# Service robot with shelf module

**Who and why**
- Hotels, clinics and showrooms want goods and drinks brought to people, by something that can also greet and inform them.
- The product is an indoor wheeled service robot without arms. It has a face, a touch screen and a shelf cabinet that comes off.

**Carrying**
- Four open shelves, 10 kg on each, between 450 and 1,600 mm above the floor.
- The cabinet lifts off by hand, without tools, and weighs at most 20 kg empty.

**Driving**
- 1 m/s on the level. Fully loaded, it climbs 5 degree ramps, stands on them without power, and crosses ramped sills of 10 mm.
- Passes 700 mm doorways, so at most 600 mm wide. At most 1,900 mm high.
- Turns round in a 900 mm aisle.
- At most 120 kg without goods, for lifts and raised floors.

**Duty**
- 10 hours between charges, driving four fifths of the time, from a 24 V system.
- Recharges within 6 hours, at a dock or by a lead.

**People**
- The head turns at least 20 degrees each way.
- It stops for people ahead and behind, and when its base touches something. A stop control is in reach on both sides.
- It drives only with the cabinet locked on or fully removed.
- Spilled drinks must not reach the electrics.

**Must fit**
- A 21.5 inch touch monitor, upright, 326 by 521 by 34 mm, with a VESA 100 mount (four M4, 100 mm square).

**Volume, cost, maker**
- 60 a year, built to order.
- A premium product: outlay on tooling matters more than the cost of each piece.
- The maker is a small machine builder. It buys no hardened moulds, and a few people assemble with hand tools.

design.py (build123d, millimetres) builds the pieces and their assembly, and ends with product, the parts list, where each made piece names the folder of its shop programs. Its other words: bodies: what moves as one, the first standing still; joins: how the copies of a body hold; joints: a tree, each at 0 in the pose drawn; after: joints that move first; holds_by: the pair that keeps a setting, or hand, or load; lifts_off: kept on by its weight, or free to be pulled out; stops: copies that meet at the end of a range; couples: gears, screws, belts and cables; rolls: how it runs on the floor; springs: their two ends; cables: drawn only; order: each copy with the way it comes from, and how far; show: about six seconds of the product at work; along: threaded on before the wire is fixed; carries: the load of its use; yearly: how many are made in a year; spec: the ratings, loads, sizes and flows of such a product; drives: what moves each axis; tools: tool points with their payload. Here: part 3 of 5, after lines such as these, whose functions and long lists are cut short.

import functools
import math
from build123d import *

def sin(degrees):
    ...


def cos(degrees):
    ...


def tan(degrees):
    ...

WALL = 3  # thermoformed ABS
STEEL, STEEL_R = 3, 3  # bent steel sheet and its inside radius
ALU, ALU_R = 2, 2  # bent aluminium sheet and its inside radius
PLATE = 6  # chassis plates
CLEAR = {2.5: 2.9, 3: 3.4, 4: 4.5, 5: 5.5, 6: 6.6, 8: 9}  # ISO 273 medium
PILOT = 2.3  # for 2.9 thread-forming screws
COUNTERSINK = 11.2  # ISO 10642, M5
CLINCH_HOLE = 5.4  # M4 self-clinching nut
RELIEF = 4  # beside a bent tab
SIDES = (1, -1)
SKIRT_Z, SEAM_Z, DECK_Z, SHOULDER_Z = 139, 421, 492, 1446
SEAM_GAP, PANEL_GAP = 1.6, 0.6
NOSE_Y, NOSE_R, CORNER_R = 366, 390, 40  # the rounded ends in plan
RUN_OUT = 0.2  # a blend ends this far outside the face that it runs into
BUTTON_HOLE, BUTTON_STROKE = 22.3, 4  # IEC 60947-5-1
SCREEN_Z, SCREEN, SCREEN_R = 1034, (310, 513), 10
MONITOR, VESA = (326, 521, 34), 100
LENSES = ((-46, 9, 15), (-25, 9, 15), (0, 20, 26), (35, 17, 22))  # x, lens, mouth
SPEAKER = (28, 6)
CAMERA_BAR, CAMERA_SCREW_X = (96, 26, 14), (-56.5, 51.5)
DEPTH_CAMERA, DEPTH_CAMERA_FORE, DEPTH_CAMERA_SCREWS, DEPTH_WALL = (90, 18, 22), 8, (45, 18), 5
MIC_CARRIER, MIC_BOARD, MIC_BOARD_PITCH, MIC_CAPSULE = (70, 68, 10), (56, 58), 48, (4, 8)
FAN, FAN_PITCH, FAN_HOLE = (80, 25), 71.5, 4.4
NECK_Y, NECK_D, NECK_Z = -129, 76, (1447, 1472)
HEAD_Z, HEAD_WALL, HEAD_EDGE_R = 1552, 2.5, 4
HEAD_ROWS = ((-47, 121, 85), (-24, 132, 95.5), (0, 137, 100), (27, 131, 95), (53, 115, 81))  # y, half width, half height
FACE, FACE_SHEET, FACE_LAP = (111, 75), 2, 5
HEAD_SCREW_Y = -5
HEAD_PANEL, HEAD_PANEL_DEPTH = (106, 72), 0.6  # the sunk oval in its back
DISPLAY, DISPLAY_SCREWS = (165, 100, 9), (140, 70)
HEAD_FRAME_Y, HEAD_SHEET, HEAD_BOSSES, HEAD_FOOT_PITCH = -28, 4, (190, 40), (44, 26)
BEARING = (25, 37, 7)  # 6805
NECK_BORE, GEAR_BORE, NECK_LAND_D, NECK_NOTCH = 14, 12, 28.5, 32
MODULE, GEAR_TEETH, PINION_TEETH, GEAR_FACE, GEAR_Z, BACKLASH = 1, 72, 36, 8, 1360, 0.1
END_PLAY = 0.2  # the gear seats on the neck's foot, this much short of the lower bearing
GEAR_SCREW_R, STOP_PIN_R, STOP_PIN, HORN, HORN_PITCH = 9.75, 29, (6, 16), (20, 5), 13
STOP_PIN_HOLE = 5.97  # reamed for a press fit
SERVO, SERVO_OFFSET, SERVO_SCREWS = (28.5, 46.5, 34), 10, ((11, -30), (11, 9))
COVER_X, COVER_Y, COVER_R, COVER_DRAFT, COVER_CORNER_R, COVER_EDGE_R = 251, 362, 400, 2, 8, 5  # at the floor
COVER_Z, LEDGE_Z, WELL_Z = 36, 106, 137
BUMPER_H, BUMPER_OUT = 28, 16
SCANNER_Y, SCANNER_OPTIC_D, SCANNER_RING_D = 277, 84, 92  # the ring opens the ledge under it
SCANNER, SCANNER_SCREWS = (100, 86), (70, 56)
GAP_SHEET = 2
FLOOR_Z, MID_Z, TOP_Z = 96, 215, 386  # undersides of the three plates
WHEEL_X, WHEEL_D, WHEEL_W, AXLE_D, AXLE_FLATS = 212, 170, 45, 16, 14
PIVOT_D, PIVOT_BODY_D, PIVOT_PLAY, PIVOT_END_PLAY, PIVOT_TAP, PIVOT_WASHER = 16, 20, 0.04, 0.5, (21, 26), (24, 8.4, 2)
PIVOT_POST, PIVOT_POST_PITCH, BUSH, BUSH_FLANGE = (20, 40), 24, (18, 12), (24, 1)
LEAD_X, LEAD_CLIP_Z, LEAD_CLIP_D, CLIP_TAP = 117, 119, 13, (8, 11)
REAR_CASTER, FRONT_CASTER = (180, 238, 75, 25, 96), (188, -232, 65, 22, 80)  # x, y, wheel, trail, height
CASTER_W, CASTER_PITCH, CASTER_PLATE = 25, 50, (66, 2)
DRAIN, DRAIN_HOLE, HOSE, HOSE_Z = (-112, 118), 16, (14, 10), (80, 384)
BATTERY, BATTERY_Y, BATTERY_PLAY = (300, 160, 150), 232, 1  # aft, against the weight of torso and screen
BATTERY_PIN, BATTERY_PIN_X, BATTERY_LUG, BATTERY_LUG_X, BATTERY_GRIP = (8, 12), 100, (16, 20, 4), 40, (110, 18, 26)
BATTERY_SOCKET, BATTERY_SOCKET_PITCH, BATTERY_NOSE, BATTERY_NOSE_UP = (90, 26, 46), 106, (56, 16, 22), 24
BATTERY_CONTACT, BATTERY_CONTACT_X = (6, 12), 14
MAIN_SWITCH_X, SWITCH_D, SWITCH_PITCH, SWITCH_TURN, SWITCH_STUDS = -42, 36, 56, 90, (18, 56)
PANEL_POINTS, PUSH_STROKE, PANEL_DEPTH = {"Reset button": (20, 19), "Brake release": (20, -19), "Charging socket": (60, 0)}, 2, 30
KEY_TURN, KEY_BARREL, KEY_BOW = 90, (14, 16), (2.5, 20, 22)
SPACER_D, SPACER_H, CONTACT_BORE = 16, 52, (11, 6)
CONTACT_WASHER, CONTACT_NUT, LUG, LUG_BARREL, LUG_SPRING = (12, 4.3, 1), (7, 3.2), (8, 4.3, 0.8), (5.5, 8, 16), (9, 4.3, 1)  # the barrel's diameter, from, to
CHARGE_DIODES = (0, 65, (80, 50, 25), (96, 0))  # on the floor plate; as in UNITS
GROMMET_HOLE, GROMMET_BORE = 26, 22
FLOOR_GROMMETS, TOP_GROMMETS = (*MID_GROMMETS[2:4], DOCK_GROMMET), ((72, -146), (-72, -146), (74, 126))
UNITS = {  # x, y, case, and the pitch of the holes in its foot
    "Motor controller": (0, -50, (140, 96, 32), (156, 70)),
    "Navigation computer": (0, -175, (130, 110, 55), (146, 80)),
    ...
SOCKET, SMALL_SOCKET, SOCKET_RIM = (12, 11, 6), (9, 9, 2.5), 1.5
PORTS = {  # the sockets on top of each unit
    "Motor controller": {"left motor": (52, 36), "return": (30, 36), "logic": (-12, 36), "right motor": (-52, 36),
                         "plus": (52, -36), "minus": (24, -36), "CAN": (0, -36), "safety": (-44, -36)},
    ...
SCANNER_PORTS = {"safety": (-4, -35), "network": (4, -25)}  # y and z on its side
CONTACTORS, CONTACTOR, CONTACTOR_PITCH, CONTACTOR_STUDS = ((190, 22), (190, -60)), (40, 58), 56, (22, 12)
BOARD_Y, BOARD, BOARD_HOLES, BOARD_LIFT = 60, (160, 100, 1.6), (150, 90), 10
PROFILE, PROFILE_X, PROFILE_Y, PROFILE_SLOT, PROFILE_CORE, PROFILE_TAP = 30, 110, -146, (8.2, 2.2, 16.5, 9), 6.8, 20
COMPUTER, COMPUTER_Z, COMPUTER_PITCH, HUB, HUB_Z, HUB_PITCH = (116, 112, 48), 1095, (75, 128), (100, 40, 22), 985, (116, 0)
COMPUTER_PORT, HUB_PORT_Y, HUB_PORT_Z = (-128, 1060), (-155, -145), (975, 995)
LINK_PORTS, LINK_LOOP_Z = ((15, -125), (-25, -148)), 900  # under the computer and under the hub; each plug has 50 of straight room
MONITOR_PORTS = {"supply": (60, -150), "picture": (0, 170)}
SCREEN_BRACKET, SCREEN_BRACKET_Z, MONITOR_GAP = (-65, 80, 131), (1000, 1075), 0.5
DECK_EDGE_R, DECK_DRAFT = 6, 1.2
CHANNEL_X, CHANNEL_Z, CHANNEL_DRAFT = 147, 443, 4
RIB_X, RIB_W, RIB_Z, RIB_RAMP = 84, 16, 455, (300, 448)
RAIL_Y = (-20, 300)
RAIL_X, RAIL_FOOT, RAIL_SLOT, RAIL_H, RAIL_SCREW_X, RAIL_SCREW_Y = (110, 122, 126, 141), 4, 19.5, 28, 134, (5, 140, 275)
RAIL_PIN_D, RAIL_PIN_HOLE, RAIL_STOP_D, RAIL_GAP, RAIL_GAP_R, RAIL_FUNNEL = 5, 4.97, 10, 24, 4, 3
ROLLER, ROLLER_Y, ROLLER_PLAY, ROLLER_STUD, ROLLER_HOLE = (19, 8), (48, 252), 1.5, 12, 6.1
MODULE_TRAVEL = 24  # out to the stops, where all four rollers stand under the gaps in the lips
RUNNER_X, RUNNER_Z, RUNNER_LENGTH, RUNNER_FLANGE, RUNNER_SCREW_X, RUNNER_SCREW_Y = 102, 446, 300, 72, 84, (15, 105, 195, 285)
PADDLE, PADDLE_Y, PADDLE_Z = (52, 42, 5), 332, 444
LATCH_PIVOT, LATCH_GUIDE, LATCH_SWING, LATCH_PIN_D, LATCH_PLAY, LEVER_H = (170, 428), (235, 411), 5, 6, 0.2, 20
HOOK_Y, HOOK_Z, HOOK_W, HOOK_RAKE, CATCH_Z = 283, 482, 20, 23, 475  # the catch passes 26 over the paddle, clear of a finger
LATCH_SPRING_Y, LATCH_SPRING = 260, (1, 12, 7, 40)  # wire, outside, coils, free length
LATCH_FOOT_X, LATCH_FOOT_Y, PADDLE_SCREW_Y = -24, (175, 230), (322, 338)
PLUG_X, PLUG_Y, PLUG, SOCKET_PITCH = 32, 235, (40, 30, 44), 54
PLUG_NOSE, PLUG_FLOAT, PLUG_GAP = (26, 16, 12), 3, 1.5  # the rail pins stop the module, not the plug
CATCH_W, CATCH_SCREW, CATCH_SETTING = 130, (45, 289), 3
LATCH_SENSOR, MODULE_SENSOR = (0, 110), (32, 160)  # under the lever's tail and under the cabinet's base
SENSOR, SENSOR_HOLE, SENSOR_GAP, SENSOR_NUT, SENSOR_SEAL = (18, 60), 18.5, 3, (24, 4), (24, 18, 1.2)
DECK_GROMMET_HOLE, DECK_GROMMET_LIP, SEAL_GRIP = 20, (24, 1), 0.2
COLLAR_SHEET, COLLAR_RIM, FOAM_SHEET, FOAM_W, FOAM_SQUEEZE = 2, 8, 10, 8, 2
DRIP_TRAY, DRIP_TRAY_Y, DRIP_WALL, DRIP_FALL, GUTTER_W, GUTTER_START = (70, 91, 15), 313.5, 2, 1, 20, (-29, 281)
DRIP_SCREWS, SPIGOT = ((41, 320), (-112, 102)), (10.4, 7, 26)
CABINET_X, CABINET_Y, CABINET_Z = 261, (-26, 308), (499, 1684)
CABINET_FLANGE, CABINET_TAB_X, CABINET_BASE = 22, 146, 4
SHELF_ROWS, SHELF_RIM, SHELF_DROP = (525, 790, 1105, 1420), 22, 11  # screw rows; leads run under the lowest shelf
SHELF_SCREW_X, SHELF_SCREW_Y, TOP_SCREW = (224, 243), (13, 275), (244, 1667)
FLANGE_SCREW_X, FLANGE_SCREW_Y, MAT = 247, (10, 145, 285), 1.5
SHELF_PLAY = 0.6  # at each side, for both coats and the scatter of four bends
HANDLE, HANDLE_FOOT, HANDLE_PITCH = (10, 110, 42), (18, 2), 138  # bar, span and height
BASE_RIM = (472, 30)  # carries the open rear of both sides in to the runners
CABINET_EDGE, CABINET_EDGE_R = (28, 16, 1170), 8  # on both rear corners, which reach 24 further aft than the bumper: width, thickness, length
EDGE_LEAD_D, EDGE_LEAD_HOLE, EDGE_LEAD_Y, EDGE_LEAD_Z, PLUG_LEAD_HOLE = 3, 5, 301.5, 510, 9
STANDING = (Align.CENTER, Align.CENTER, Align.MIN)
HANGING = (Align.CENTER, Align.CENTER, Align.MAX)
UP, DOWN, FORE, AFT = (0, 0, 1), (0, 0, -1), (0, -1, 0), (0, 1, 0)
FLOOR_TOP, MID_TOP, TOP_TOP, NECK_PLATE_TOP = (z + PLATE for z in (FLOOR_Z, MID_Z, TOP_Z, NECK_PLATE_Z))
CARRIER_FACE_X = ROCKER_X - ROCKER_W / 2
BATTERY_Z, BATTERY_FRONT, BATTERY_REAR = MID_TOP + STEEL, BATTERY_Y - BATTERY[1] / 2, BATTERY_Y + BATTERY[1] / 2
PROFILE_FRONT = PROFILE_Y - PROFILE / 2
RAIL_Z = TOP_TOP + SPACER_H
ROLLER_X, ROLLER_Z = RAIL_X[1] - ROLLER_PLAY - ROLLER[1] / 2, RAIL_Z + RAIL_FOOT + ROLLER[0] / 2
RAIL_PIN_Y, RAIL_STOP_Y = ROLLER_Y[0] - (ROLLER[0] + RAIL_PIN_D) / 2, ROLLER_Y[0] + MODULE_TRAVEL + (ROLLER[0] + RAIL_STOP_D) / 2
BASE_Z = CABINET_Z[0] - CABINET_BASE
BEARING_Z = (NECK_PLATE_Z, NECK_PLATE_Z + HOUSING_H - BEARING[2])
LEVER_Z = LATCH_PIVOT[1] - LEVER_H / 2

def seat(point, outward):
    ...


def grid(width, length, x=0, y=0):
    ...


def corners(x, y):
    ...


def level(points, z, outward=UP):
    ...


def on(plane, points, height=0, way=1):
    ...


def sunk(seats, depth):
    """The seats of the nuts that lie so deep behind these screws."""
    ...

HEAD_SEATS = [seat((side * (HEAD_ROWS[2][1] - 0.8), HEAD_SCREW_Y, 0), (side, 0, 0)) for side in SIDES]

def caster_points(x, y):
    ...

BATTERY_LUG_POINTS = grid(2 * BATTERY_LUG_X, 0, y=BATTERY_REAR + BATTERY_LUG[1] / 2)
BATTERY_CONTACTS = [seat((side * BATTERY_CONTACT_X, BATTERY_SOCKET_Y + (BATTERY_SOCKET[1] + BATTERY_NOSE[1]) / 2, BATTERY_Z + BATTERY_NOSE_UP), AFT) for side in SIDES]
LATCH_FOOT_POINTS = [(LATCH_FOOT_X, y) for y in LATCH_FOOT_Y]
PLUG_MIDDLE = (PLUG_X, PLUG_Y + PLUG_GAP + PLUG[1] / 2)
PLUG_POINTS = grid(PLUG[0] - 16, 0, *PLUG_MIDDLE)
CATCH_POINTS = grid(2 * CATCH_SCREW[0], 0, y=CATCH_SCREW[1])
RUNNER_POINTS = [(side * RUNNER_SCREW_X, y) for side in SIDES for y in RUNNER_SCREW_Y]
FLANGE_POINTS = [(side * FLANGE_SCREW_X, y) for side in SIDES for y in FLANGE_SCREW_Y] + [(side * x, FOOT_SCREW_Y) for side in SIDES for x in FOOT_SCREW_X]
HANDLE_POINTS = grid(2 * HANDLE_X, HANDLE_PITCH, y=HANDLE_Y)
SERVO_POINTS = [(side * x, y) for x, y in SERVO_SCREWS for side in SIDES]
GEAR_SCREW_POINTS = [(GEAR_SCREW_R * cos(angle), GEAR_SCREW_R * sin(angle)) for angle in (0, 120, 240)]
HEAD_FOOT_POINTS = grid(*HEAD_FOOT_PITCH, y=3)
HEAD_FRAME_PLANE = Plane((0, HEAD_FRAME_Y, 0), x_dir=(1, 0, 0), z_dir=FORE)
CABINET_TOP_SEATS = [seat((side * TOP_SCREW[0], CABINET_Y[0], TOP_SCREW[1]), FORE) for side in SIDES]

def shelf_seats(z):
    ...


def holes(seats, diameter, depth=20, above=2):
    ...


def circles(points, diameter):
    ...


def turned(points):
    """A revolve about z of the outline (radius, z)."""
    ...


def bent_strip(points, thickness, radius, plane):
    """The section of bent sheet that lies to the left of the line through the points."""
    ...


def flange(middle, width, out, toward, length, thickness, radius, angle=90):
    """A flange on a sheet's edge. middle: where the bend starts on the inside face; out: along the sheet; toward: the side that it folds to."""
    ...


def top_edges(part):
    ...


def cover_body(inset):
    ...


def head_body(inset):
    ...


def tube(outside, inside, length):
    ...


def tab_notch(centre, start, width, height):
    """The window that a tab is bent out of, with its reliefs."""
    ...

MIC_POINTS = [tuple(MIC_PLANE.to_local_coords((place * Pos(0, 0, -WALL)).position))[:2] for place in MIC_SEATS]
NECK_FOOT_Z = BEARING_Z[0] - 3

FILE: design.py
def gear_outline(teeth):
    """Involute teeth, 20 degrees."""
    pitch = MODULE * teeth / 2
    base, root, tip = pitch * cos(20), pitch - 1.25 * MODULE, pitch + MODULE

    def half_angle(radius):
        roll = math.acos(min(base / radius, 1))
        return math.degrees((math.pi * MODULE / 2 - BACKLASH) / (2 * pitch) + tan(20) - math.radians(20) - math.tan(roll) + roll)

    def point(radius, tooth, way):
        angle = 360 * tooth / teeth + way * half_angle(radius)
        return radius * cos(angle), radius * sin(angle)

    edges = []
    for k in range(teeth):
        edges += [Edge.make_three_point_arc(*[point(radius, k, way) for radius in (root, pitch, tip)]) for way in SIDES]
        edges += [Edge.make_line(point(tip, k, -1), point(tip, k, 1)), Edge.make_line(point(root, k, 1), point(root, k + 1, -1))]
    return Face(Wire(edges))


GEAR_HUB_H, PINION_HUB_H = BEARING_Z[0] - END_PLAY - GEAR_Z, NECK_PLATE_TOP - HORN[1] - GEAR_Z
GEAR_POCKET = GEAR_Z + GEAR_HUB_H - NECK_FOOT_Z


def make_neck_gear():
    with BuildPart() as part:
        extrude(gear_outline(GEAR_TEETH), amount=GEAR_FACE, dir=UP)
        Cylinder(NECK_LAND_D / 2, GEAR_HUB_H, align=STANDING)
        holes(level([(0, 0)], GEAR_HUB_H), BEARING[0] + 0.1, GEAR_POCKET)
        holes(level([(0, 0)], GEAR_HUB_H), GEAR_BORE)
        holes(level(GEAR_SCREW_POINTS, 0, DOWN), CLEAR[3], NECK_FOOT_Z - GEAR_Z)
        holes(level([(-STOP_PIN_R, 0)], 0, DOWN), STOP_PIN_HOLE)
    return part.part


def make_neck_pinion():
    with BuildPart() as part:
        extrude(gear_outline(PINION_TEETH), amount=GEAR_FACE, dir=UP)
        Cylinder(HORN[0] / 2, PINION_HUB_H, align=STANDING)
        holes(level(grid(HORN_PITCH, 0), 0, DOWN), CLEAR[3])
    return part.part


# ---------------------------------------------------------------- head, about its middle
def head_half(way):
    with BuildPart() as part:
        add(head_body(0))
        add(head_body(HEAD_WALL), mode=Mode.SUBTRACT)
        split(bisect_by=Plane((0, way * PANEL_GAP / 4, 0), z_dir=(0, way, 0)))
    return part.part


def cut_neck_opening():
    holes(level([(0, 0)], NECK_Z[1] - HEAD_Z), NECK_D + 0.6, 40, 0)


def make_head_front():
    face = Plane.XZ.offset(-HEAD_ROWS[0][0])
    bosses = on(HEAD_FRAME_PLANE, grid(*HEAD_BOSSES), HEAD_SHEET, -1)
    with BuildPart() as part:
        add(head_half(-1))
        with Locations(*bosses):
            Cylinder(4.5, HEAD_FRAME_Y - HEAD_SHEET - HEAD_ROWS[0][0] - FACE_SHEET - 1, align=HANGING)
        with BuildSketch(face):
            Ellipse(FACE[0] + 0.4, FACE[1] + 0.4)
        extrude(amount=-FACE_SHEET, mode=Mode.SUBTRACT)
        with BuildSketch(face):
            RectangleRounded(DISPLAY[0] - 2 * FACE_LAP, DISPLAY[1] - 2 * FACE_LAP, 6)
        extrude(amount=-FACE_SHEET - HEAD_WALL - 1, mode=Mode.SUBTRACT)
        cut_neck_opening()
        holes(bosses, PILOT, 10)
        holes(HEAD_SEATS, 6.4, 0)
        holes(HEAD_SEATS, CLEAR[3], 5)
    return part.part

def make_head_rear():
    _, half_width, half_height = HEAD_ROWS[2]
    with BuildPart() as lugs:
        with Locations((-half_width, HEAD_SCREW_Y / 2)):
            Box(24, 14, 10)
        add(head_body(HEAD_WALL + 0.1), mode=Mode.INTERSECT)
        mirror(about=Plane.YZ)
    with BuildPart() as part:
        add(head_half(1))
        for inset, y0, y1 in ((HEAD_WALL - 1, PANEL_GAP / 4, 4), (HEAD_WALL + 0.5, -4, 4)):  # a lip inside the front shell
            with BuildSketch(Plane.XZ.offset(-y1)):
                Ellipse(half_width - inset, half_height - inset)
                Ellipse(half_width - 2 * HEAD_WALL, half_height - 2 * HEAD_WALL, mode=Mode.SUBTRACT)
            extrude(amount=y1 - y0)
        add(lugs.part)
        with BuildSketch(Plane.XZ.offset(-HEAD_ROWS[-1][0])):
            Ellipse(*HEAD_PANEL)
        extrude(amount=HEAD_PANEL_DEPTH, mode=Mode.SUBTRACT)
        cut_neck_opening()
        holes(sunk(HEAD_SEATS, 12), PILOT, 10.6)
    return part.part


def make_head_frame():
    foot = NECK_Z[1] - HEAD_Z
    with BuildPart() as part:
        path = [(HEAD_FRAME_Y - HEAD_SHEET, 0), (HEAD_FRAME_Y - HEAD_SHEET, foot), (HEAD_FOOT_PITCH[1], foot)]
        extrude(bent_strip(path, HEAD_SHEET, HEAD_SHEET, Plane.YZ), amount=HEAD_FOOT_PITCH[0] / 2 + 7, both=True)
        with BuildSketch(HEAD_FRAME_PLANE):
            RectangleRounded(HEAD_BOSSES[0] + 14, DISPLAY[1] - 4, 20)
        extrude(amount=HEAD_SHEET)
        holes(on(HEAD_FRAME_PLANE, grid(*HEAD_BOSSES) + grid(*DISPLAY_SCREWS), HEAD_SHEET), CLEAR[3], HEAD_SHEET + 1)
        holes(on(HEAD_FRAME_PLANE, [(0, 0)], HEAD_SHEET), 50, HEAD_SHEET + 1)
        holes(level(HEAD_FOOT_POINTS, foot + HEAD_SHEET), CLEAR[4], HEAD_SHEET + 1)
        holes(level([(0, 0)], foot + HEAD_SHEET), NECK_BORE + 2, HEAD_SHEET + 1)
    return part.part


# ---------------------------------------------------------------- module lock
RAIL_MIDDLE, RUNNER_MIDDLE = sum(RAIL_Y) / 2, sum(RUNNER_SCREW_Y) / len(RUNNER_SCREW_Y)


def rail_section(side):
    inner, slot, back, outer = (side * (x - RAIL_SCREW_X) for x in RAIL_X)
    roof = RAIL_FOOT + RAIL_SLOT
    return [(inner, 0), (outer, 0), (outer, RAIL_FOOT), (back, RAIL_FOOT), (back, RAIL_H), (inner, RAIL_H), (inner, roof), (slot, roof), (slot, RAIL_FOOT),
            (inner, RAIL_FOOT)][::side]


def rail_pin_seat(side):
    return seat((side * (ROLLER_X - RAIL_SCREW_X), RAIL_PIN_Y - RAIL_MIDDLE, RAIL_H), UP)


def rail_stop_seat(side):
    """The head of a cap screw in the slot stops the front roller under its gap."""
    return seat((side * (RAIL_X[1] - RAIL_SCREW_X), RAIL_STOP_Y - RAIL_MIDDLE, ROLLER_Z - RAIL_Z), (-side, 0, 0))


def rail_gaps(side):
    """The rear one runs out at the rail's end."""
    with BuildSketch() as gaps:
        for y, length in zip(ROLLER_Y, (RAIL_GAP, 2 * RAIL_GAP)):
            with Locations((side * (RAIL_X[1] - RAIL_SCREW_X - RAIL_GAP / 2), y + MODULE_TRAVEL - RAIL_GAP / 2 - RAIL_MIDDLE)):
                RectangleRounded(RAIL_GAP, length, RAIL_GAP_R, align=(Align.CENTER, Align.MIN))
    return gaps.sketch


@functools.cache
def make_deck_rail():
    """The left track. The rollers come down through two gaps in its lip, whose bevels steer them in."""
    with BuildPart() as part:
        with BuildSketch(Plane.XZ):
            Polygon(*rail_section(1), align=None)
        extrude(amount=RAIL_Y[1] - RAIL_MIDDLE, both=True)
        extrude(Plane.XY.offset(RAIL_FOOT + RAIL_SLOT) * rail_gaps(1), amount=RAIL_H, dir=UP, mode=Mode.SUBTRACT)
        rims = [edge for edge in top_edges(part) if RAIL_X[0] < edge.center().X + RAIL_SCREW_X <= RAIL_X[1] + 0.01 and abs(edge.center().Y) < RAIL_Y[1] - RAIL_MIDDLE - 1]
        chamfer(rims, RAIL_FUNNEL)
        holes(level([(0, y - RAIL_MIDDLE) for y in RAIL_SCREW_Y], RAIL_FOOT), CLEAR[6])
        holes([rail_pin_seat(1)], RAIL_PIN_HOLE, RAIL_H)
        holes([rail_stop_seat(1)], CLEAR[6])
    return part.part


def make_right_deck_rail():
    with BuildPart() as part:
        mirror(make_deck_rail(), about=Plane.YZ)
    return part.part


def make_runner():
    """Carries two rollers and guards them. The channel keeps the pair too close to serve as feet: off the robot, the emptied cabinet lies on its front."""
    with BuildPart() as part:
        path = [(RUNNER_FLANGE - RUNNER_X, -STEEL), (0, -STEEL), (0, RUNNER_Z - BASE_Z)]
        extrude(bent_strip(path, STEEL, STEEL_R, Plane.XZ), amount=RUNNER_LENGTH / 2, both=True)
        holes(level([(RUNNER_SCREW_X - RUNNER_X, y - RUNNER_MIDDLE) for y in RUNNER_SCREW_Y], 0), CLEAR[4], STEEL + 1)
        holes([seat((STEEL, y - RUNNER_MIDDLE, ROLLER_Z - BASE_Z), (1, 0, 0)) for y in ROLLER_Y], ROLLER_HOLE, STEEL + 1)
    return part.part


def hook_face_y(z):
    return HOOK_Y - (z - CATCH_Z) * tan(HOOK_RAKE)


def make_catch():
    """Hangs under the cabinet, set to the hook by its slots. The rake aims a pull at the lever's pivot, so that it can't cam the hook out."""
    ahead = 0.5 + STEEL / cos(HOOK_RAKE) + HOOK_Y
    with BuildPart() as part:
        path = [(CATCH_SCREW[1] + 10 - HOOK_Y, 0), *[(hook_face_y(z) - ahead, z - BASE_Z) for z in (BASE_Z, CATCH_Z)]]
        extrude(bent_strip(path, STEEL, STEEL_R, Plane.YZ), amount=CATCH_W / 2, both=True)
        with BuildSketch():
            with Locations(*[(x, y - HOOK_Y) for x, y in CATCH_POINTS]):
                SlotCenterToCenter(CATCH_SETTING, CLEAR[4], rotation=90)
        extrude(amount=-STEEL, mode=Mode.SUBTRACT)
    return part.part


LEVER = Plane((-STEEL / 2, *LATCH_PIVOT), x_dir=AFT, z_dir=(1, 0, 0))
PADDLE_SEATS = [seat((-STEEL / 2, y, LATCH_PIVOT[1]), (-1, 0, 0)) for y in PADDLE_SCREW_Y]
LATCH_PIN_SEATS = [seat((STEEL / 2 + 0.5, *point), (1, 0, 0)) for point in (LATCH_PIVOT, LATCH_GUIDE)]


def make_latch_lever():
    """About its pivot. Its tail leaves the sensor as the hook goes down."""
    def here(y, z):
        return Vector(y - LATCH_PIVOT[0], z - LATCH_PIVOT[1])

    top, throat, guide = LEVER_Z + LEVER_H, CATCH_Z - 5, here(*LATCH_GUIDE)
    with BuildPart() as part:
        with BuildSketch():
            with Locations((-LEVER_H / 2, 0)):
                RectangleRounded(PADDLE_SCREW_Y[1] + 8 - LATCH_PIVOT[0] + LEVER_H / 2, LEVER_H, 4, align=(Align.MIN, Align.CENTER))
            Polygon(here(hook_face_y(throat), top - 1), here(HOOK_Y + HOOK_W, top - 1), here(HOOK_Y + HOOK_W, CATCH_Z - 3),
                    here(hook_face_y(HOOK_Z) + 3, HOOK_Z), here(hook_face_y(HOOK_Z), HOOK_Z), here(hook_face_y(throat), throat), align=None)
            with Locations(here(LATCH_SENSOR[1] - SENSOR[0] / 2 - 1, LEVER_Z)):
                RectangleRounded(LATCH_PIVOT[0] - LATCH_SENSOR[1] + LEVER_H, LEVER_H / 2, 2, align=(Align.MIN, Align.MIN))
            with Locations(guide + (0, 3)):
                RectangleRounded(20, 24, 4)
            with Locations(here(LATCH_SPRING_Y, LEVER_Z)):  # a nib inside the spring
                RectangleRounded(LATCH_SPRING[1] - 4, 12, 2)
            Circle((LATCH_PIN_D + LATCH_PLAY) / 2, mode=Mode.SUBTRACT)
            SlotArc(Edge.make_three_point_arc(*[guide.rotate(Axis.Z, LATCH_SWING * k / 2) for k in range(3)]), LATCH_PIN_D + LATCH_PLAY, mode=Mode.SUBTRACT)
            circles([here(y, LATCH_PIVOT[1]) for y in PADDLE_SCREW_Y], CLEAR[3])
        extrude(amount=STEEL)
    return part.part


def make_latch_bracket():
    face = -STEEL / 2 - 0.5
    with BuildPart() as part:
        path = [(LATCH_FOOT_X - 9, 0), (face, 0), (face, LEVER_Z + LEVER_H - TOP_TOP)]
        extrude(bent_strip(path, STEEL, STEEL_R, Plane.XZ.offset(10 - LATCH_PIVOT[0])), amount=LATCH_GUIDE[0] - LATCH_PIVOT[0] + 20, dir=AFT)
        holes(level(LATCH_FOOT_POINTS, STEEL), CLEAR[5], STEEL + 1)
        holes([seat((face, y, z - TOP_TOP), (1, 0, 0)) for y, z in (LATCH_PIVOT, LATCH_GUIDE)], 5, STEEL + 1)
    return part.part


def make_latch_spring():
    return tube(LATCH_SPRING[1], LATCH_SPRING[1] - 2 * LATCH_SPRING[0], LEVER_Z - TOP_TOP)


def make_release_paddle():
    with BuildPart() as part:
        with BuildSketch():
            RectangleRounded(*PADDLE[:2], 5)
        extrude(amount=PADDLE[2])
        fillet(top_edges(part), 2)
        with Locations((STEEL / 2, sum(PADDLE_SCREW_Y) / 2 - PADDLE_Y, 0)):
            Box(8, 28, PADDLE_Z - LEVER_Z - 2, align=(Align.MIN, Align.CENTER, Align.MAX))
        holes([Pos(0, -PADDLE_Y, -PADDLE_Z) * place for place in PADDLE_SEATS], PILOT)
    return part.part


def drip_outline(inset):
    with BuildSketch() as outline:
        with Locations((0, DRIP_TRAY_Y)):
            RectangleRounded(DRIP_TRAY[0] - 2 * inset, DRIP_TRAY[1] - 2 * inset, 8 - inset)
        SlotCenterPoint((Vector(GUTTER_START) + DRAIN) / 2, DRAIN, GUTTER_W - 2 * inset)
    return outline.sketch


def make_drip_tray():
    """Lies under the openings of hook and paddle. Its floor falls along a gutter to the hose, which passes in front of the battery.."""
    with BuildPart() as room:
        extrude(drip_outline(DRIP_WALL), amount=DRIP_TRAY[2], dir=UP)
        split(bisect_by=Plane((*DRAIN, DRIP_WALL), z_dir=(0, -sin(DRIP_FALL), cos(DRIP_FALL))))
    with BuildPart() as part:
        extrude(drip_outline(0), amount=DRIP_TRAY[2], dir=UP)
        with Locations(*DRIP_SCREWS):
            Cylinder(8, STEEL, align=STANDING)
        with Locations(DRAIN):
            Cylinder(SPIGOT[0] / 2, SPIGOT[2], align=HANGING)
        chamfer(part.edges().sort_by(Axis.Z)[0], 0.5)
        add(room.part, mode=Mode.SUBTRACT)
        holes(level([DRAIN], DRIP_WALL), SPIGOT[1], SPIGOT[2] + DRIP_WALL)
        holes(level(DRIP_SCREWS, STEEL), CLEAR[4], STEEL)
    return part.part


def make_socket_collar():
    """Bonded under the deck."""
    with BuildPart() as part:
        with BuildSketch():
            RectangleRounded(*[size + 2 * COLLAR_RIM for size in PLUG[:2]], COLLAR_RIM)
            RectangleRounded(*[size - 2 * SEAL_GRIP for size in PLUG[:2]], 3, mode=Mode.SUBTRACT)
        extrude(amount=COLLAR_SHEET)
    return part.part


def make_deck_seal():
    """Bonded to the torso's back. The deck's front edge presses on it, and it reaches up into ribs and banks.."""
    top, rib, crest = FOAM_SQUEEZE - WALL, RIB_W / 2 - WALL + FOAM_SQUEEZE / 4, RIB_Z - CHANNEL_Z - WALL + FOAM_SQUEEZE / 4
    bank, rise = CHANNEL_X + WALL - FOAM_SQUEEZE, DECK_Z - CHANNEL_Z - 2 * DECK_EDGE_R
    lean = rise * tan(CHANNEL_DRAFT)
    half = [(bank + FOAM_W, top - FOAM_W), (bank + FOAM_W + lean, top + rise), (bank + lean, top + rise), (bank, top),
            (RIB_X + rib, top), (RIB_X + rib - 1, crest), (RIB_X - rib + 1, crest), (RIB_X - rib, top)]
    with BuildPart() as part:
        with BuildSketch() as outline:
            Polygon(*half, *[(-x, z) for x, z in half[::-1]], align=None)
            fillet(outline.vertices(), 2)
        extrude(amount=FOAM_SHEET)
    return part.part


# ---------------------------------------------------------------- cabinet
CABINET_MIDDLE, CABINET_DEPTH = sum(CABINET_Y) / 2, CABINET_Y[1] - CABINET_Y[0]
SHELF_DEPTH = CABINET_DEPTH - ALU - CABINET_BASE - 0.5
SHELF_Y = CABINET_Y[0] + ALU + SHELF_DEPTH / 2
BEND = ALU + ALU_R
CABINET = Pos(0, CABINET_MIDDLE, CABINET_Z[0])
CABINET_SEATS = [place for z in SHELF_ROWS for place in shelf_seats(z)]
STUD_POINTS = [(x, y) for x, y in FLANGE_POINTS if y > FLANGE_SCREW_Y[0]]
EDGE_LEAD_SEATS = [seat((side * CABINET_X, EDGE_LEAD_Y, EDGE_LEAD_Z), (side, 0, 0)) for side in SIDES]


def in_cabinet(points):
    return [(x, y - CABINET_MIDDLE) for x, y in points]


def make_cabinet_wall():
    """Front and sides from one sheet, open to the rear."""
    half, height = CABINET_DEPTH / 2, CABINET_Z[1] - CABINET_Z[0]
    low, high, length = BEND, height - ALU - BEND, CABINET_FLANGE - BEND
    start = -half + BEND + RELIEF
    with BuildPart() as part:
        path = [(-CABINET_X, half), (-CABINET_X, -half), (CABINET_X, -half), (CABINET_X, half)]
        extrude(bent_strip(path, ALU, ALU_R, Plane.XY.offset(low + 2)), amount=high - low - 4, dir=UP)
        with BuildSketch(Plane.XZ.offset(half)):
            Rectangle(2 * (CABINET_X - BEND - 2), height, align=(Align.CENTER, Align.MIN))
        extrude(amount=-ALU)
        extrude(Plane.XZ.offset(half) * tab_notch(0, high, 2 * CABINET_TAB_X, 20), amount=-ALU, mode=Mode.SUBTRACT)
        add(flange((0, ALU - half, high), 2 * CABINET_TAB_X, UP, AFT, length, ALU, ALU_R))
        extrude(Plane.XZ.offset(half) * (Rot(0, 0, 180) * tab_notch(0, -low, 2 * CABINET_TAB_X, 20)), amount=-ALU, mode=Mode.SUBTRACT)
        add(flange((0, ALU - half, low), 2 * CABINET_TAB_X, DOWN, AFT, length, ALU, ALU_R))
        for side in SIDES:
            with Locations((side * (CABINET_X - ALU / 2), (start + half) / 2, low)):
                Box(ALU, half - start, high - low, align=STANDING)
            for z, out in ((low, DOWN), (high, UP)):
                add(flange((side * (CABINET_X - ALU), (start + half) / 2, z), half - start, out, (-side, 0, 0), length, ALU, ALU_R))
        holes([CABINET.inverse() * place for place in CABINET_SEATS + CABINET_TOP_SEATS], CLEAR[4], ALU + 1)
        holes(level(in_cabinet(STUD_POINTS), height - ALU), CLEAR[4], ALU + 1)
        holes([CABINET.inverse() * place for place in EDGE_LEAD_SEATS], EDGE_LEAD_HOLE, ALU + 1)
        holes(level(in_cabinet(FLANGE_POINTS), 0, DOWN), CLINCH_HOLE, ALU + 1)
    return part.part


def make_cabinet_top():
    half, tab_w = CABINET_DEPTH / 2, 20
    start = -half + ALU + BEND
    with BuildPart() as part:
        with BuildSketch():
            with Locations((0, half)):
                Rectangle(2 * (CABINET_X - 3), CABINET_DEPTH - ALU - 0.5, align=(Align.CENTER, Align.MAX))
            for side in SIDES:
                add(Rot(0, 0, 180) * tab_notch(side * TOP_SCREW[0], -start, tab_w, 20), mode=Mode.SUBTRACT)
                with Locations((side * (TOP_SCREW[0] + tab_w / 2 + RELIEF), start + 3)):
                    Rectangle(RELIEF, 20, align=(Align.CENTER, Align.MAX), mode=Mode.SUBTRACT)
            circles(in_cabinet(STUD_POINTS), 4)
        extrude(amount=ALU)
        for side in SIDES:
            add(flange((side * TOP_SCREW[0], start, 0), tab_w, FORE, DOWN, CABINET_FLANGE, ALU, ALU_R))
        holes([Pos(0, -CABINET_MIDDLE, ALU - CABINET_Z[1]) * place for place in CABINET_TOP_SEATS], CLINCH_HOLE, 2 * ALU + 1)
    return part.part


@functools.cache
def make_shelf():
    """A tray with four rims."""
    half_x, half_y = CABINET_X - ALU - SHELF_PLAY - BEND, SHELF_DEPTH / 2 - BEND
    with BuildPart() as part:
        with BuildSketch():
            Rectangle(2 * half_x, 2 * half_y)
            with Locations(*corners(half_x, half_y)):
                Rectangle(RELIEF, RELIEF, mode=Mode.SUBTRACT)
        extrude(amount=ALU)
        for way in SIDES:
            add(flange((way * half_x, 0, ALU), 2 * half_y - RELIEF, (way, 0, 0), UP, SHELF_RIM - BEND, ALU, ALU_R))
            add(flange((0, way * half_y, ALU), 2 * half_x - RELIEF, (0, way, 0), UP, SHELF_RIM - BEND, ALU, ALU_R))
        holes([Pos(0, -SHELF_Y, 0) * place for place in shelf_seats(SHELF_DROP)], CLINCH_HOLE, 2 * ALU + 1)
    return part.part


def make_grip_shelf():
    """The shelf that carries the handles, on four flush studs.."""
    with BuildPart() as part:
        add(make_shelf())
        holes(level([(x, y - SHELF_Y) for x, y in HANDLE_POINTS], ALU), 4, ALU)
    return part.part


def make_shelf_mat():
    with BuildPart() as part:
        with BuildSketch():
            RectangleRounded(2 * CABINET_X - 18, SHELF_DEPTH - 14, 8)
        extrude(amount=MAT)
    return part.part


def make_cabinet_base():
    start = CABINET_DEPTH / 2 - 2 * CABINET_BASE
    with BuildPart() as part:
        with BuildSketch():
            RectangleRounded(2 * (CABINET_X - 3), CABINET_DEPTH, 2)
            add(tab_notch(0, start, BASE_RIM[0], 20), mode=Mode.SUBTRACT)
            circles(in_cabinet(FLANGE_POINTS + PLUG_POINTS), CLEAR[4])
            circles(in_cabinet(RUNNER_POINTS + CATCH_POINTS), CLINCH_HOLE)
            circles(in_cabinet([PLUG_MIDDLE]), PLUG_LEAD_HOLE)
        extrude(amount=CABINET_BASE)
        add(flange((0, start, CABINET_BASE), BASE_RIM[0], AFT, UP, BASE_RIM[1] - 2 * CABINET_BASE, CABINET_BASE, CABINET_BASE))
    return part.part


# ---------------------------------------------------------------- bought units
ROTOR_R, STATOR = 66, (60, 14)


def sockets(seats, size=SOCKET):
    """Shrouds with a keyway; z of each seat points out along the lead. Their contacts and codings are left out"""
    width, length, height = size
    with Locations(*seats):
        Box(*size, align=STANDING)
        Box(width - 2 * SOCKET_RIM, length - 2 * SOCKET_RIM, height, align=STANDING, mode=Mode.SUBTRACT)
    with Locations(*[place * Pos(width / 8, length / 2 - SOCKET_RIM) for place in seats]):
        Box(2, SOCKET_RIM, height, align=STANDING, mode=Mode.SUBTRACT)


def make_hub_motor_stator():
    """Axle with flats, brake and stator; z points out along the axle."""
    side, end = WHEEL_W / 2, CARRIER_FACE_X - 1 - WHEEL_X
    with BuildPart() as part:
        add(turned([(0, end), (AXLE_D / 2, end), (AXLE_D / 2, -38), (38, -38), (38, -side - 1), (12, -side - 1), (12, -STATOR[1]), (STATOR[0], -STATOR[1]),
                    STATOR, (8, STATOR[1]), (8, side - 4), (0, side - 4)]))
        with Locations(*[(0, way * (AXLE_FLATS / 2 + 2), -38) for way in SIDES]):
            Box(AXLE_D, 4, -38 - end, align=HANGING, mode=Mode.SUBTRACT)
    return part.part


def make_hub_motor_rotor():
    side, room = WHEEL_W / 2, STATOR[1] + 0.5
    return turned([(12.03, -side), (ROTOR_R - 6, -side), (ROTOR_R, 3 - side), (ROTOR_R, side - 3), (ROTOR_R - 6, side), (0, side), (0, side - 3.5),
                   (8.03, side - 3.5), (8.03, room), (STATOR[0] + 0.6, room), (STATOR[0] + 0.6, -room), (12.03, -room)])


def make_drive_tyre():
    with BuildPart() as part:
        Cylinder(WHEEL_D / 2, WHEEL_W)
        fillet(part.edges().filter_by(GeomType.CIRCLE), 10)
        Cylinder(ROTOR_R, WHEEL_W, mode=Mode.SUBTRACT)
    return part.part


def caster_plate(caster):
    """The origin is on the floor under the swivel."""
    height = caster[4]
    with BuildPart() as part:
        with BuildSketch(Plane.XY.offset(height)):
            RectangleRounded(CASTER_PLATE[0], CASTER_PLATE[0], 6)
            circles(caster_points(0, 0), CLEAR[6])
        extrude(amount=-CASTER_PLATE[1])
        with Locations((0, 0, height - CASTER_PLATE[1])):
            add(turned([(0, -13), (8, -13), (8, -10.05), (5, -10.05), (5, -6), (22, -6), (22, 0), (0, 0)]))
    return part.part


def caster_fork(caster):
    _, _, wheel, trail, height = caster
    axle, crown = (trail, wheel / 2), height - CASTER_PLATE[1] - 10
    with BuildPart() as part:
        with Locations((0, 0, crown)):
            add(tube(44, 10.06, 4))
        for side in SIDES:
            with BuildSketch(Plane.YZ.offset(side * (CASTER_W / 2 + 2))):
                Polygon((-12, crown + 1), (trail - 8, axle[1]), (trail + 8, axle[1]), (14, crown + 1), align=None)
                with Locations(axle):
                    Circle(8.5)
            extrude(amount=1.25, both=True)
        with Locations((0, *axle)):
            Cylinder(4, CASTER_W + 9, rotation=(0, 90, 0))
    return part.part


def caster_wheel(caster):
    with BuildPart() as part:
        Cylinder(caster[2] / 2, CASTER_W)
        fillet(part.edges().filter_by(GeomType.CIRCLE), 6)
        Cylinder(4.03, CASTER_W, mode=Mode.SUBTRACT)
    return part.part


def make_caster_plate():
    return caster_plate(REAR_CASTER)


def make_caster_fork():
    return caster_fork(REAR_CASTER)


def make_caster_wheel():
    return caster_wheel(REAR_CASTER)


def make_front_caster_plate():
    return caster_plate(FRONT_CASTER)


def make_front_caster_fork():
    return caster_fork(FRONT_CASTER)


def make_front_caster_wheel():
    return caster_wheel(FRONT_CASTER)


def make_pivot_bush():
    """Its flange stands on z = 0."""
    bore, outside, rim = PIVOT_D / 2, BUSH[0] / 2, BUSH_FLANGE[0] / 2
    return turned([(bore, BUSH_FLANGE[1] - BUSH[1]), (outside, BUSH_FLANGE[1] - BUSH[1]), (outside, 0), (rim, 0), (rim, BUSH_FLANGE[1]), (bore, BUSH_FLANGE[1])])


def make_bumper():
    """A switching edge, mitred at the corners."""
    middle = COVER_Z + BUMPER_H / 2
    reach = BUMPER_OUT - middle * tan(COVER_DRAFT)
    with BuildPart() as sides:
        with BuildSketch(Plane.XZ.offset(PANEL_GAP / 2)):
            with Locations((0, middle)):
                SlotOverall(2 * (COVER_X + reach), BUMPER_H)
        extrude(amount=2 * NOSE_Y)
    with BuildPart() as part:
        with BuildSketch(Plane.XZ.offset(COVER_Y - COVER_R)):
            with Locations((0, middle)):
                SlotOverall(2 * (COVER_R + reach), BUMPER_H + RUN_OUT)
            split(bisect_by=Plane.YZ)
        revolve(axis=Axis((0, COVER_R - COVER_Y, 0), DOWN), revolution_arc=180)
        add(sides.part, mode=Mode.INTERSECT)
        add(cover_body(0), mode=Mode.SUBTRACT)
    return part.part


def make_cabinet_edge():
    """A switching edge about the cabinet's left rear corner; turned over, it serves the right one. Its chamber is left out"""
    width, out, length = CABINET_EDGE
    with BuildPart() as part:
        with BuildSketch() as section:
            Polygon((0, 0), (0, out - width), (out, out - width), (out, out), (-ALU, out), (-ALU, 0), align=None)
            fillet(section.vertices().sort_by_distance(Vector(out, out))[0], CABINET_EDGE_R)
        extrude(amount=length / 2, both=True)
    return part.part


def make_scanner():
    """Hangs upside down from z = 0; its optics look out of the gap."""
    body, height = MID_Z - WELL_Z - GAP_SHEET - 2, MID_Z - LEDGE_Z - 1.5
    with BuildPart() as part:
        with BuildSketch():
            RectangleRounded(*SCANNER, 14)
        extrude(amount=-body)
        Cylinder(SCANNER_OPTIC_D / 2, height, align=HANGING)
        holes(level(grid(*SCANNER_SCREWS), 0), 5, 10)
        sockets([seat((-SCANNER[0] / 2, y, z), (-1, 0, 0)) for y, z in SCANNER_PORTS.values()], SMALL_SOCKET)
    return part.part


def make_battery():
    """Guide pins and a blind-mate connector at its front, two lugs and a grip at its rear."""
    front, rear = -BATTERY[1] / 2, BATTERY[1] / 2
    with BuildPart() as part:
        with BuildSketch():
            RectangleRounded(*BATTERY[:2], 8)
        extrude(amount=BATTERY[2])
        fillet(part.faces().sort_by(Axis.Z)[0].edges(), 3.5)
        with Locations(*[seat((side * BATTERY_PIN_X, front, BATTERY_NOSE_UP), FORE) for side in SIDES]):
            add(rod(*BATTERY_PIN))
        with Locations((0, front, BATTERY_NOSE_UP)):
            Box(BATTERY_NOSE[0] + 2 * PLUG_FLOAT, BATTERY_NOSE[1], BATTERY_NOSE[2] + 2 * PLUG_FLOAT, mode=Mode.SUBTRACT)
        with Locations(*[Pos(0, -BATTERY_Y, -BATTERY_Z) * place for place in BATTERY_CONTACTS]):
            Cylinder(BATTERY_CONTACT[0] / 2, BATTERY_CONTACT[1] + 2, align=STANDING, mode=Mode.SUBTRACT)
        with Locations(*grid(2 * BATTERY_LUG_X, 0, y=rear)):
            Box(BATTERY_LUG[0], 2 * BATTERY_LUG[1], BATTERY_LUG[2], align=STANDING)
        holes(level([(x, y - BATTERY_Y) for x, y in BATTERY_LUG_POINTS], BATTERY_LUG[2]), CLEAR[5])
        with Locations((0, rear, BATTERY[2] - 2 * BATTERY_GRIP[2])):
            Box(*BATTERY_GRIP, align=(Align.CENTER, Align.MAX, Align.MIN), mode=Mode.SUBTRACT)
    return part.part


def make_battery_socket():
    with BuildPart() as part:
        add(cased_unit(BATTERY_SOCKET, (BATTERY_SOCKET_PITCH, 0), PORTS["Battery socket"]))
        with Locations((0, BATTERY_SOCKET[1] / 2, BATTERY_NOSE_UP)):
            Box(*BATTERY_NOSE)
    return part.part


def make_main_switch():
    with BuildPart() as part:
        with BuildSketch():
            SlotOverall(SWITCH_PITCH + 20, SWITCH_D + 8)
            circles(grid(SWITCH_PITCH, 0), CLEAR[4])
        extrude(amount=-STEEL)
        Cylinder(SWITCH_D / 2, 42, align=STANDING)
        with Locations(*grid(0, SWITCH_STUDS[0])):
            Cylinder(5, SWITCH_STUDS[1], align=STANDING)
        holes(level([(0, 0)], -STEEL, DOWN), 8.06, 12)
        holes(level([(0, 0)], 9), 12.06, 2.2, 0)
    return part.part


def make_main_switch_knob():
    with BuildPart() as part:
        with Locations((0, 0, -STEEL - 0.1)):
            Cylinder(15, 9, align=HANGING)
            Box(10, 40, 23, align=HANGING)
            Cylinder(4, 12, align=STANDING)
        with Locations((0, 0, 8.9)):
            Cylinder(6, 2, align=HANGING)
    return part.part


def panel_unit(bore, depth):
    """For a 22 mm panel hole; z points out."""
    return turned([(0, -PANEL_DEPTH), (11, -PANEL_DEPTH), (11, 0), (14, 0), (13, 3), (bore / 2, 3), (bore / 2, 3 - depth), (0, 3 - depth)])


def make_push_button():
    return panel_unit(18.1, 8 + PUSH_STROKE)


def make_push_button_cap():
    return turned([(0, -5), (9, -5), (9, 3), (0, 3)])


def make_key_switch():
    with BuildPart() as part:
        add(panel_unit(KEY_BARREL[0] + 0.06, KEY_BARREL[1]))
        holes(level([(0, 0)], 5.2 - KEY_BARREL[1]), KEY_BARREL[0] + 3.06, 2.2, 0)
    return part.part


def make_key_switch_key():
    """The lock's barrel with the key in it, which the staff keep."""
    with BuildPart() as part:
        with Locations((0, 0, 3)):
            Cylinder(KEY_BARREL[0] / 2, KEY_BARREL[1] - 0.1, align=HANGING)
            Box(KEY_BOW[0], 8, KEY_BOW[2] / 2, align=STANDING)
        with Locations((0, 0, 3.1 - KEY_BARREL[1])):
            Cylinder(KEY_BARREL[0] / 2 + 1.5, 2, align=STANDING)
        with Locations((0, 0, 3 + KEY_BOW[2] - KEY_BOW[1] / 2)):
            Cylinder(KEY_BOW[1] / 2, KEY_BOW[0], rotation=(0, 90, 0))
    return part.part


def make_charging_socket():
    with BuildPart() as part:
        add(panel_unit(19, 16))
        with Locations((0, 0, 2)):
            Cylinder(8, 15, align=HANGING)
        holes(level([(4 * cos(angle), 4 * sin(angle)) for angle in (0, 180, 270)], 2), 2.5, 10)
    return part.part


def cased_unit(case, pitch, ports=None, fins=0):
    """A box on a foot with screw holes. fins: the length of its finned middle."""
    with BuildPart() as part:
        with BuildSketch():
            RectangleRounded(*[max(size, span + 12) for size, span in zip(case, pitch)], 3)
            circles(grid(*pitch), CLEAR[4])
        extrude(amount=STEEL)
        with BuildSketch():
            RectangleRounded(*case[:2], 3)
        extrude(amount=case[2])
        if fins:
            with Locations(*[(x, 0, case[2]) for x in range(9 - case[0] // 2, case[0] // 2 - 8, 8)]):
                Box(4, fins, 10, mode=Mode.SUBTRACT)
        if ports:
            sockets(level(ports.values(), case[2]))
    return part.part


def base_unit(name, finned=False):
    _, _, case, pitch = UNITS[name]
    return cased_unit(case, pitch, PORTS[name], finned and case[1] - 4 * SOCKET[1])


def make_motor_controller():
    return base_unit("Motor controller", finned=True)


def make_navigation_computer():
    return base_unit("Navigation computer", finned=True)


def make_safety_controller():
    return base_unit("Safety controller")


def make_converter():
    return base_unit("Converter", finned=True)


def make_main_fuse():
    return base_unit("Main fuse")


def make_charge_fuse():
    return base_unit("Charge fuse")


def make_charge_diodes():
    return cased_unit(*CHARGE_DIODES[2:], PORTS["Charge diodes"])


def make_contactor():
    with BuildPart() as part:
        with BuildSketch():
            SlotOverall(CONTACTOR_PITCH + 14, 20, rotation=90)
            circles(grid(0, CONTACTOR_PITCH), CLEAR[4])
        extrude(amount=STEEL)
        Cylinder(CONTACTOR[0] / 2, CONTACTOR[1], align=STANDING)
        with Locations(*grid(0, CONTACTOR_STUDS[0])):
            Cylinder(5, CONTACTOR[1] + CONTACTOR_STUDS[1], align=STANDING)
    return part.part


def tapped_box(size, points, thread, depth=8):
    """Stands on z = 0, with tapped holes in its underside."""
    with BuildPart() as part:
        with BuildSketch():
            RectangleRounded(*size[:2], 2.5)
        extrude(amount=size[2])
        holes(level(points, 0, DOWN), thread, depth)
    return part.part

def make_touch_monitor():
    with BuildPart() as part:
        add(tapped_box(MONITOR, grid(VESA, VESA), 4))
        with BuildSketch(Plane.XY.offset(MONITOR[2])):
            RectangleRounded(SCREEN[0] - 2, SCREEN[1] - 2, SCREEN_R - 1)
        extrude(amount=WALL - 1 + MONITOR_GAP)
        sockets(level(MONITOR_PORTS.values(), 0, DOWN))
    return part.part


ON_TRAY = [Location(Plane((0, PROFILE_FRONT, z), x_dir=(1, 0, 0), z_dir=AFT)) for z in (COMPUTER_Z, HUB_Z)]
LINK_ENDS = [(*point, z) for point, z in zip(LINK_PORTS, (COMPUTER_Z - COMPUTER[1] / 2, HUB_Z - HUB[1] / 2))]
PICTURE_PORT = (0, HUB_PORT_Y[1] - 3, COMPUTER_Z + COMPUTER[1] / 2)


def make_screen_computer():
    ports = [seat((side * COMPUTER[0] / 2, *COMPUTER_PORT), (side, 0, 0)) for side in SIDES]
    ports += [seat(PICTURE_PORT, UP), seat(LINK_ENDS[0], DOWN)]
    with BuildPart() as part:
        add(cased_unit(COMPUTER, COMPUTER_PITCH))
        sockets([ON_TRAY[0].inverse() * place for place in ports])
    return part.part


def make_usb_hub():
    ports = [seat((side * HUB[0] / 2, y, z), (side, 0, 0)) for side in SIDES for y in HUB_PORT_Y for z in HUB_PORT_Z]
    with BuildPart() as part:
        add(cased_unit(HUB, HUB_PITCH))
        sockets([ON_TRAY[1].inverse() * place for place in ports + [seat(LINK_ENDS[1], DOWN)]], SMALL_SOCKET)
    return part.part


def make_face_display():
    return tapped_box(DISPLAY, grid(*DISPLAY_SCREWS), 3, 7)


def make_depth_camera():
    with BuildPart() as part:
        with BuildSketch():
            RectangleRounded(*DEPTH_CAMERA[:2], 6)
        extrude(amount=DEPTH_CAMERA[2])
        holes([seat((side * DEPTH_CAMERA_SCREWS[0] / 2, DEPTH_CAMERA[1] / 2, DEPTH_CAMERA_SCREWS[1] - WALL), AFT) for side in SIDES], 3, 7)
    return part.part


def make_camera_bar():
    middle = sum(CAMERA_SCREW_X) / 2
    with BuildPart() as part:
        with Locations((middle, 0, 0)):
            Box(*CAMERA_BAR, align=HANGING)
            Box(CAMERA_SCREW_X[1] - CAMERA_SCREW_X[0] + 8, 10, 3, align=HANGING)
        for x, lens, _ in LENSES:
            with Locations((x, 0, 0)):
                Cylinder(lens / 2, 3, align=STANDING)
        holes(level([(x, 0) for x in CAMERA_SCREW_X], 0), CLEAR[3], 4)
    return part.part


def make_speaker():
    radius = SPEAKER[0] / 2
    return turned([(0, -5), (8, -5), (8, 0), (radius, 2), (radius, SPEAKER[1]), (radius - 2, SPEAKER[1]), (4, 3), (0, 4)])


def make_microphone_array():
    with BuildPart() as part:
        with BuildSketch():
            RectangleRounded(*MIC_BOARD, 4)
            circles(grid(0, MIC_BOARD_PITCH), CLEAR[3])
        extrude(amount=-BOARD[2])
        Box(24, 20, 6, align=HANGING)
        with Locations(*MIC_POINTS):
            Cylinder(MIC_CAPSULE[0] / 2, MIC_CAPSULE[1], align=STANDING)
    return part.part


def make_fan():
    with BuildPart() as part:
        with BuildSketch():
            RectangleRounded(FAN[0], FAN[0], 4)
            Circle(FAN[0] / 2 - 2, mode=Mode.SUBTRACT)
            circles(grid(FAN_PITCH, FAN_PITCH), FAN_HOLE)
        extrude(amount=FAN[1])
        Cylinder(16, FAN[1] - 2, align=STANDING)
        for angle in (0, 90):
            Box(FAN[0] - 2, 4, 3, rotation=(0, 0, angle), align=STANDING)
        with Locations(*[Rot(0, 0, 360 * k / 7) * Pos(25, 0, 13) * Rot(35, 0, 0) for k in range(7)]):
            Box(22, 16, 1.2)
    return part.part


def make_neck_servo():
    with BuildPart() as part:
        with BuildSketch():
            with Locations((0, -SERVO_OFFSET)):
                RectangleRounded(*SERVO[:2], 2)
        extrude(amount=SERVO[2])
        holes(level(SERVO_POINTS, 0, DOWN), 2.5, 7)
        holes(level([(0, 0)], 0, DOWN), 8.06, 10)
    return part.part


def make_servo_horn():
    with BuildPart() as part:
        Cylinder(HORN[0] / 2, HORN[1] - 0.1, align=STANDING)
        Cylinder(4, HORN[1] + 10, align=STANDING)
        holes(level(grid(HORN_PITCH, 0), 0, DOWN), 3, HORN[1])
    return part.part


BUTTON_COLLAR, LABEL = 9, (60, 0.5)


def make_stop_button():
    return turned([(0, -32), (11, -32), (11, 0), (14, 0), (14, BUTTON_COLLAR), (6.05, BUTTON_COLLAR), (6.05, -6), (0, -6)])


def make_stop_button_cap():
    with BuildPart() as part:
        with Locations((0, 0, BUTTON_COLLAR + BUTTON_STROKE)):
            Cylinder(16, 10, align=STANDING)
        fillet(top_edges(part), 6)
        Cylinder(6, BUTTON_COLLAR + BUTTON_STROKE, align=STANDING)
    return part.part


def make_module_socket():
    height = BASE_Z - 12 - TOP_TOP
    with BuildPart() as part:
        add(cased_unit((*PLUG[:2], height), (0, SOCKET_PITCH)))
        with Locations((0, PLUG[1] / 2, height - 16)):
            Box(PLUG_NOSE[0] + 2 * PLUG_FLOAT, PLUG_NOSE[1] + 1, PLUG_NOSE[2] + 2 * PLUG_FLOAT, mode=Mode.SUBTRACT)
    return part.part


def make_module_plug():
    """Hangs from z = 0 when turned over."""
    with BuildPart() as part:
        add(tapped_box(PLUG, grid(PLUG[0] - 16, 0), 4))
        with Locations((0, -PLUG[1] / 2, 28)):
            Box(*PLUG_NOSE)
    return part.part


ROLLER_REACH = ROLLER_X - RUNNER_X - STEEL


def make_roller_stud():
    """About the middle of its roller; z points out. Its bearing is left out"""
    half, end = ROLLER[1] / 2, -ROLLER_REACH - ROLLER_STUD
    with BuildPart() as part:
        add(turned([(0, end), (3, end), (3, -ROLLER_REACH), (4, -ROLLER_REACH), (4, half - 2), (5.5, half - 2), (5.5, half - 0.5), (0, half - 0.5)]))
        with BuildSketch(Plane.XY.offset(-ROLLER_REACH)):
            RegularPolygon(5, 6, major_radius=False)
        extrude(amount=ROLLER_REACH - half - 0.05)
    return part.part


def make_roller():
    with BuildPart() as part:
        Cylinder(ROLLER[0] / 2, ROLLER[1])
        chamfer(part.edges().filter_by(GeomType.CIRCLE), 0.5)
        holes(level([(0, 0)], ROLLER[1] / 2), 8.06)
        holes(level([(0, 0)], ROLLER[1] / 2), 11.4, 2.05)
    return part.part


def grommet(bore, hole, lip, sheet):
    """lip: its diameter and thickness."""
    half = [(bore, -lip[1]), (lip[0], -lip[1]), (lip[0], 0), (hole, 0), (hole, sheet), (lip[0], sheet), (lip[0], sheet + lip[1]), (bore, sheet + lip[1])]
    return turned([(diameter / 2, z) for diameter, z in half])


def make_grommet():
    return grommet(GROMMET_BORE, GROMMET_HOLE, (GROMMET_HOLE + 3, 1.5), PLATE)


def make_deck_grommet():
    return grommet(SPACER_D - 2 * SEAL_GRIP, DECK_GROMMET_HOLE, DECK_GROMMET_LIP, WALL)


def make_proximity_sensor():
    """Its face lies at z = 0."""
    with BuildPart() as part:
        Cylinder(SENSOR[0] / 2, SENSOR[1], align=HANGING)
        chamfer(part.edges().filter_by(GeomType.CIRCLE), 0.6)
    return part.part


def make_handle():
    """Hangs from z = 0."""
    bar, span, height = HANDLE
    with BuildPart() as part:
        with BuildLine(Plane.YZ) as bow:
            FilletPolyline((-span / 2, 0), (-span / 2, -height), (span / 2, -height), (span / 2, 0), radius=1.5 * bar)
        with BuildSketch():
            with Locations((0, -span / 2)):
                Circle(bar / 2)
        sweep(path=bow.line)
        with BuildSketch():
            with Locations(*grid(0, (span + HANDLE_PITCH) / 2)):
                SlotCenterToCenter((HANDLE_PITCH - span) / 2, HANDLE_FOOT[0], rotation=90)
            circles(grid(0, HANDLE_PITCH), CLEAR[4])
        extrude(amount=-HANDLE_FOOT[1])
    return part.part


def make_ring_lug():
    """Its barrel points along x."""
    barrel, start, end = LUG_BARREL
    with BuildPart() as part:
        with BuildSketch():
            Circle(LUG[0] / 2)
            Rectangle(start + 2, barrel, align=(Align.MIN, Align.CENTER))
            Circle(LUG[1] / 2, mode=Mode.SUBTRACT)
        extrude(amount=LUG[2])
        with Locations(seat((start, 0, barrel / 2 + 0.1), (1, 0, 0))):
            Cylinder(barrel / 2, end - start, align=STANDING)
    return part.part


def make_cable_bush():
    outside, bore = NECK_BORE / 2 + 0.15, NECK_BORE / 2 - 1.5
    return turned([(bore, -12), (outside, -12), (outside, 0), (outside + 3, 0), (outside + 3, 1.5), (bore, 1.5)])


def cable_loop(bore, reach):
    """A ring round z, on a stem that ends at x = reach."""
    with BuildPart() as part:
        with BuildSketch():
            Circle(bore / 2 + 1.5)
            Rectangle(reach, 7.8, align=(Align.MIN, Align.CENTER))
            Circle(bore / 2, mode=Mode.SUBTRACT)
        extrude(amount=4, both=True)
    return part.part


def make_lead_clip():
    reach = CARRIER_FACE_X - LEAD_X
    with BuildPart() as part:
        add(cable_loop(LEAD_CLIP_D, reach))
        with Locations(seat((reach, 0, 0), (1, 0, 0))):
            Cylinder(2, PLATE, align=STANDING)
    return part.part


def make_cable_ring():
    """Its foot grips the lips of a slot of 8."""
    reach, lip = PROFILE_X - PROFILE / 2 - TOP_GROMMETS[0][0], PROFILE_SLOT[1]
    with BuildPart() as part:
        add(cable_loop(GROMMET_BORE, reach + lip))
        with Locations((reach - 1, 0, 0), (reach + lip + 1, 0, 0)):
            Box(2, 14, 8)
    return part.part


# ---------------------------------------------------------------- standard parts
def hex_socket(top, across, depth):
    with BuildSketch(Plane.XY.offset(top)) as key:
        RegularPolygon(across / 2, 6, major_radius=False)
    return extrude(key.sketch, amount=-depth, mode=Mode.PRIVATE)


@functools.cache
def button_screw(d, length):
    """ISO 7380."""
    head, height, key = {3: (5.7, 1.65, 2), 4: (7.6, 2.2, 2.5), 5: (9.5, 2.75, 3), 6: (10.5, 3.3, 4)}[d]
    with BuildPart() as part:
        with BuildSketch(Plane.XZ):
            with BuildLine():
                rim, crown = (head / 2, height / 6), (0.62 * key, height)
                Polyline(crown, (0, height), (0, -length), (d / 2, -length), (d / 2, 0), (head / 2, 0), rim)
                RadiusArc(rim, crown, -0.6 * head)
            make_face()
        revolve(axis=Axis.Z)
        add(hex_socket(height, key, 0.6 * height), mode=Mode.SUBTRACT)
    return part.part


@functools.cache
def flanged_screw(length):
    """ISO 7380-2, M4."""
    with BuildPart() as part:
        add(button_screw(4, length))
        Cylinder(4.7, 0.8, align=STANDING)
    return part.part


@functools.cache
def cap_screw(d, length):
    """ISO 4762."""
    head, key = {2.5: (4.5, 2), 3: (5.5, 2.5), 6: (10, 5), 8: (13, 6)}[d]
    with BuildPart() as part:
        Cylinder(head / 2, d, align=STANDING)
        Cylinder(d / 2, length, align=HANGING)
        add(hex_socket(d, key, 0.55 * d), mode=Mode.SUBTRACT)
    return part.part


@functools.cache
def countersunk_screw(length):
    """ISO 10642, M5."""
    with BuildPart() as part:
        add(turned([(0, -length), (2.5, -length), (2.5, 2.5 - COUNTERSINK / 2), (COUNTERSINK / 2, 0), (0, 0)]))
        add(hex_socket(0, 3, 1.9), mode=Mode.SUBTRACT)
    return part.part
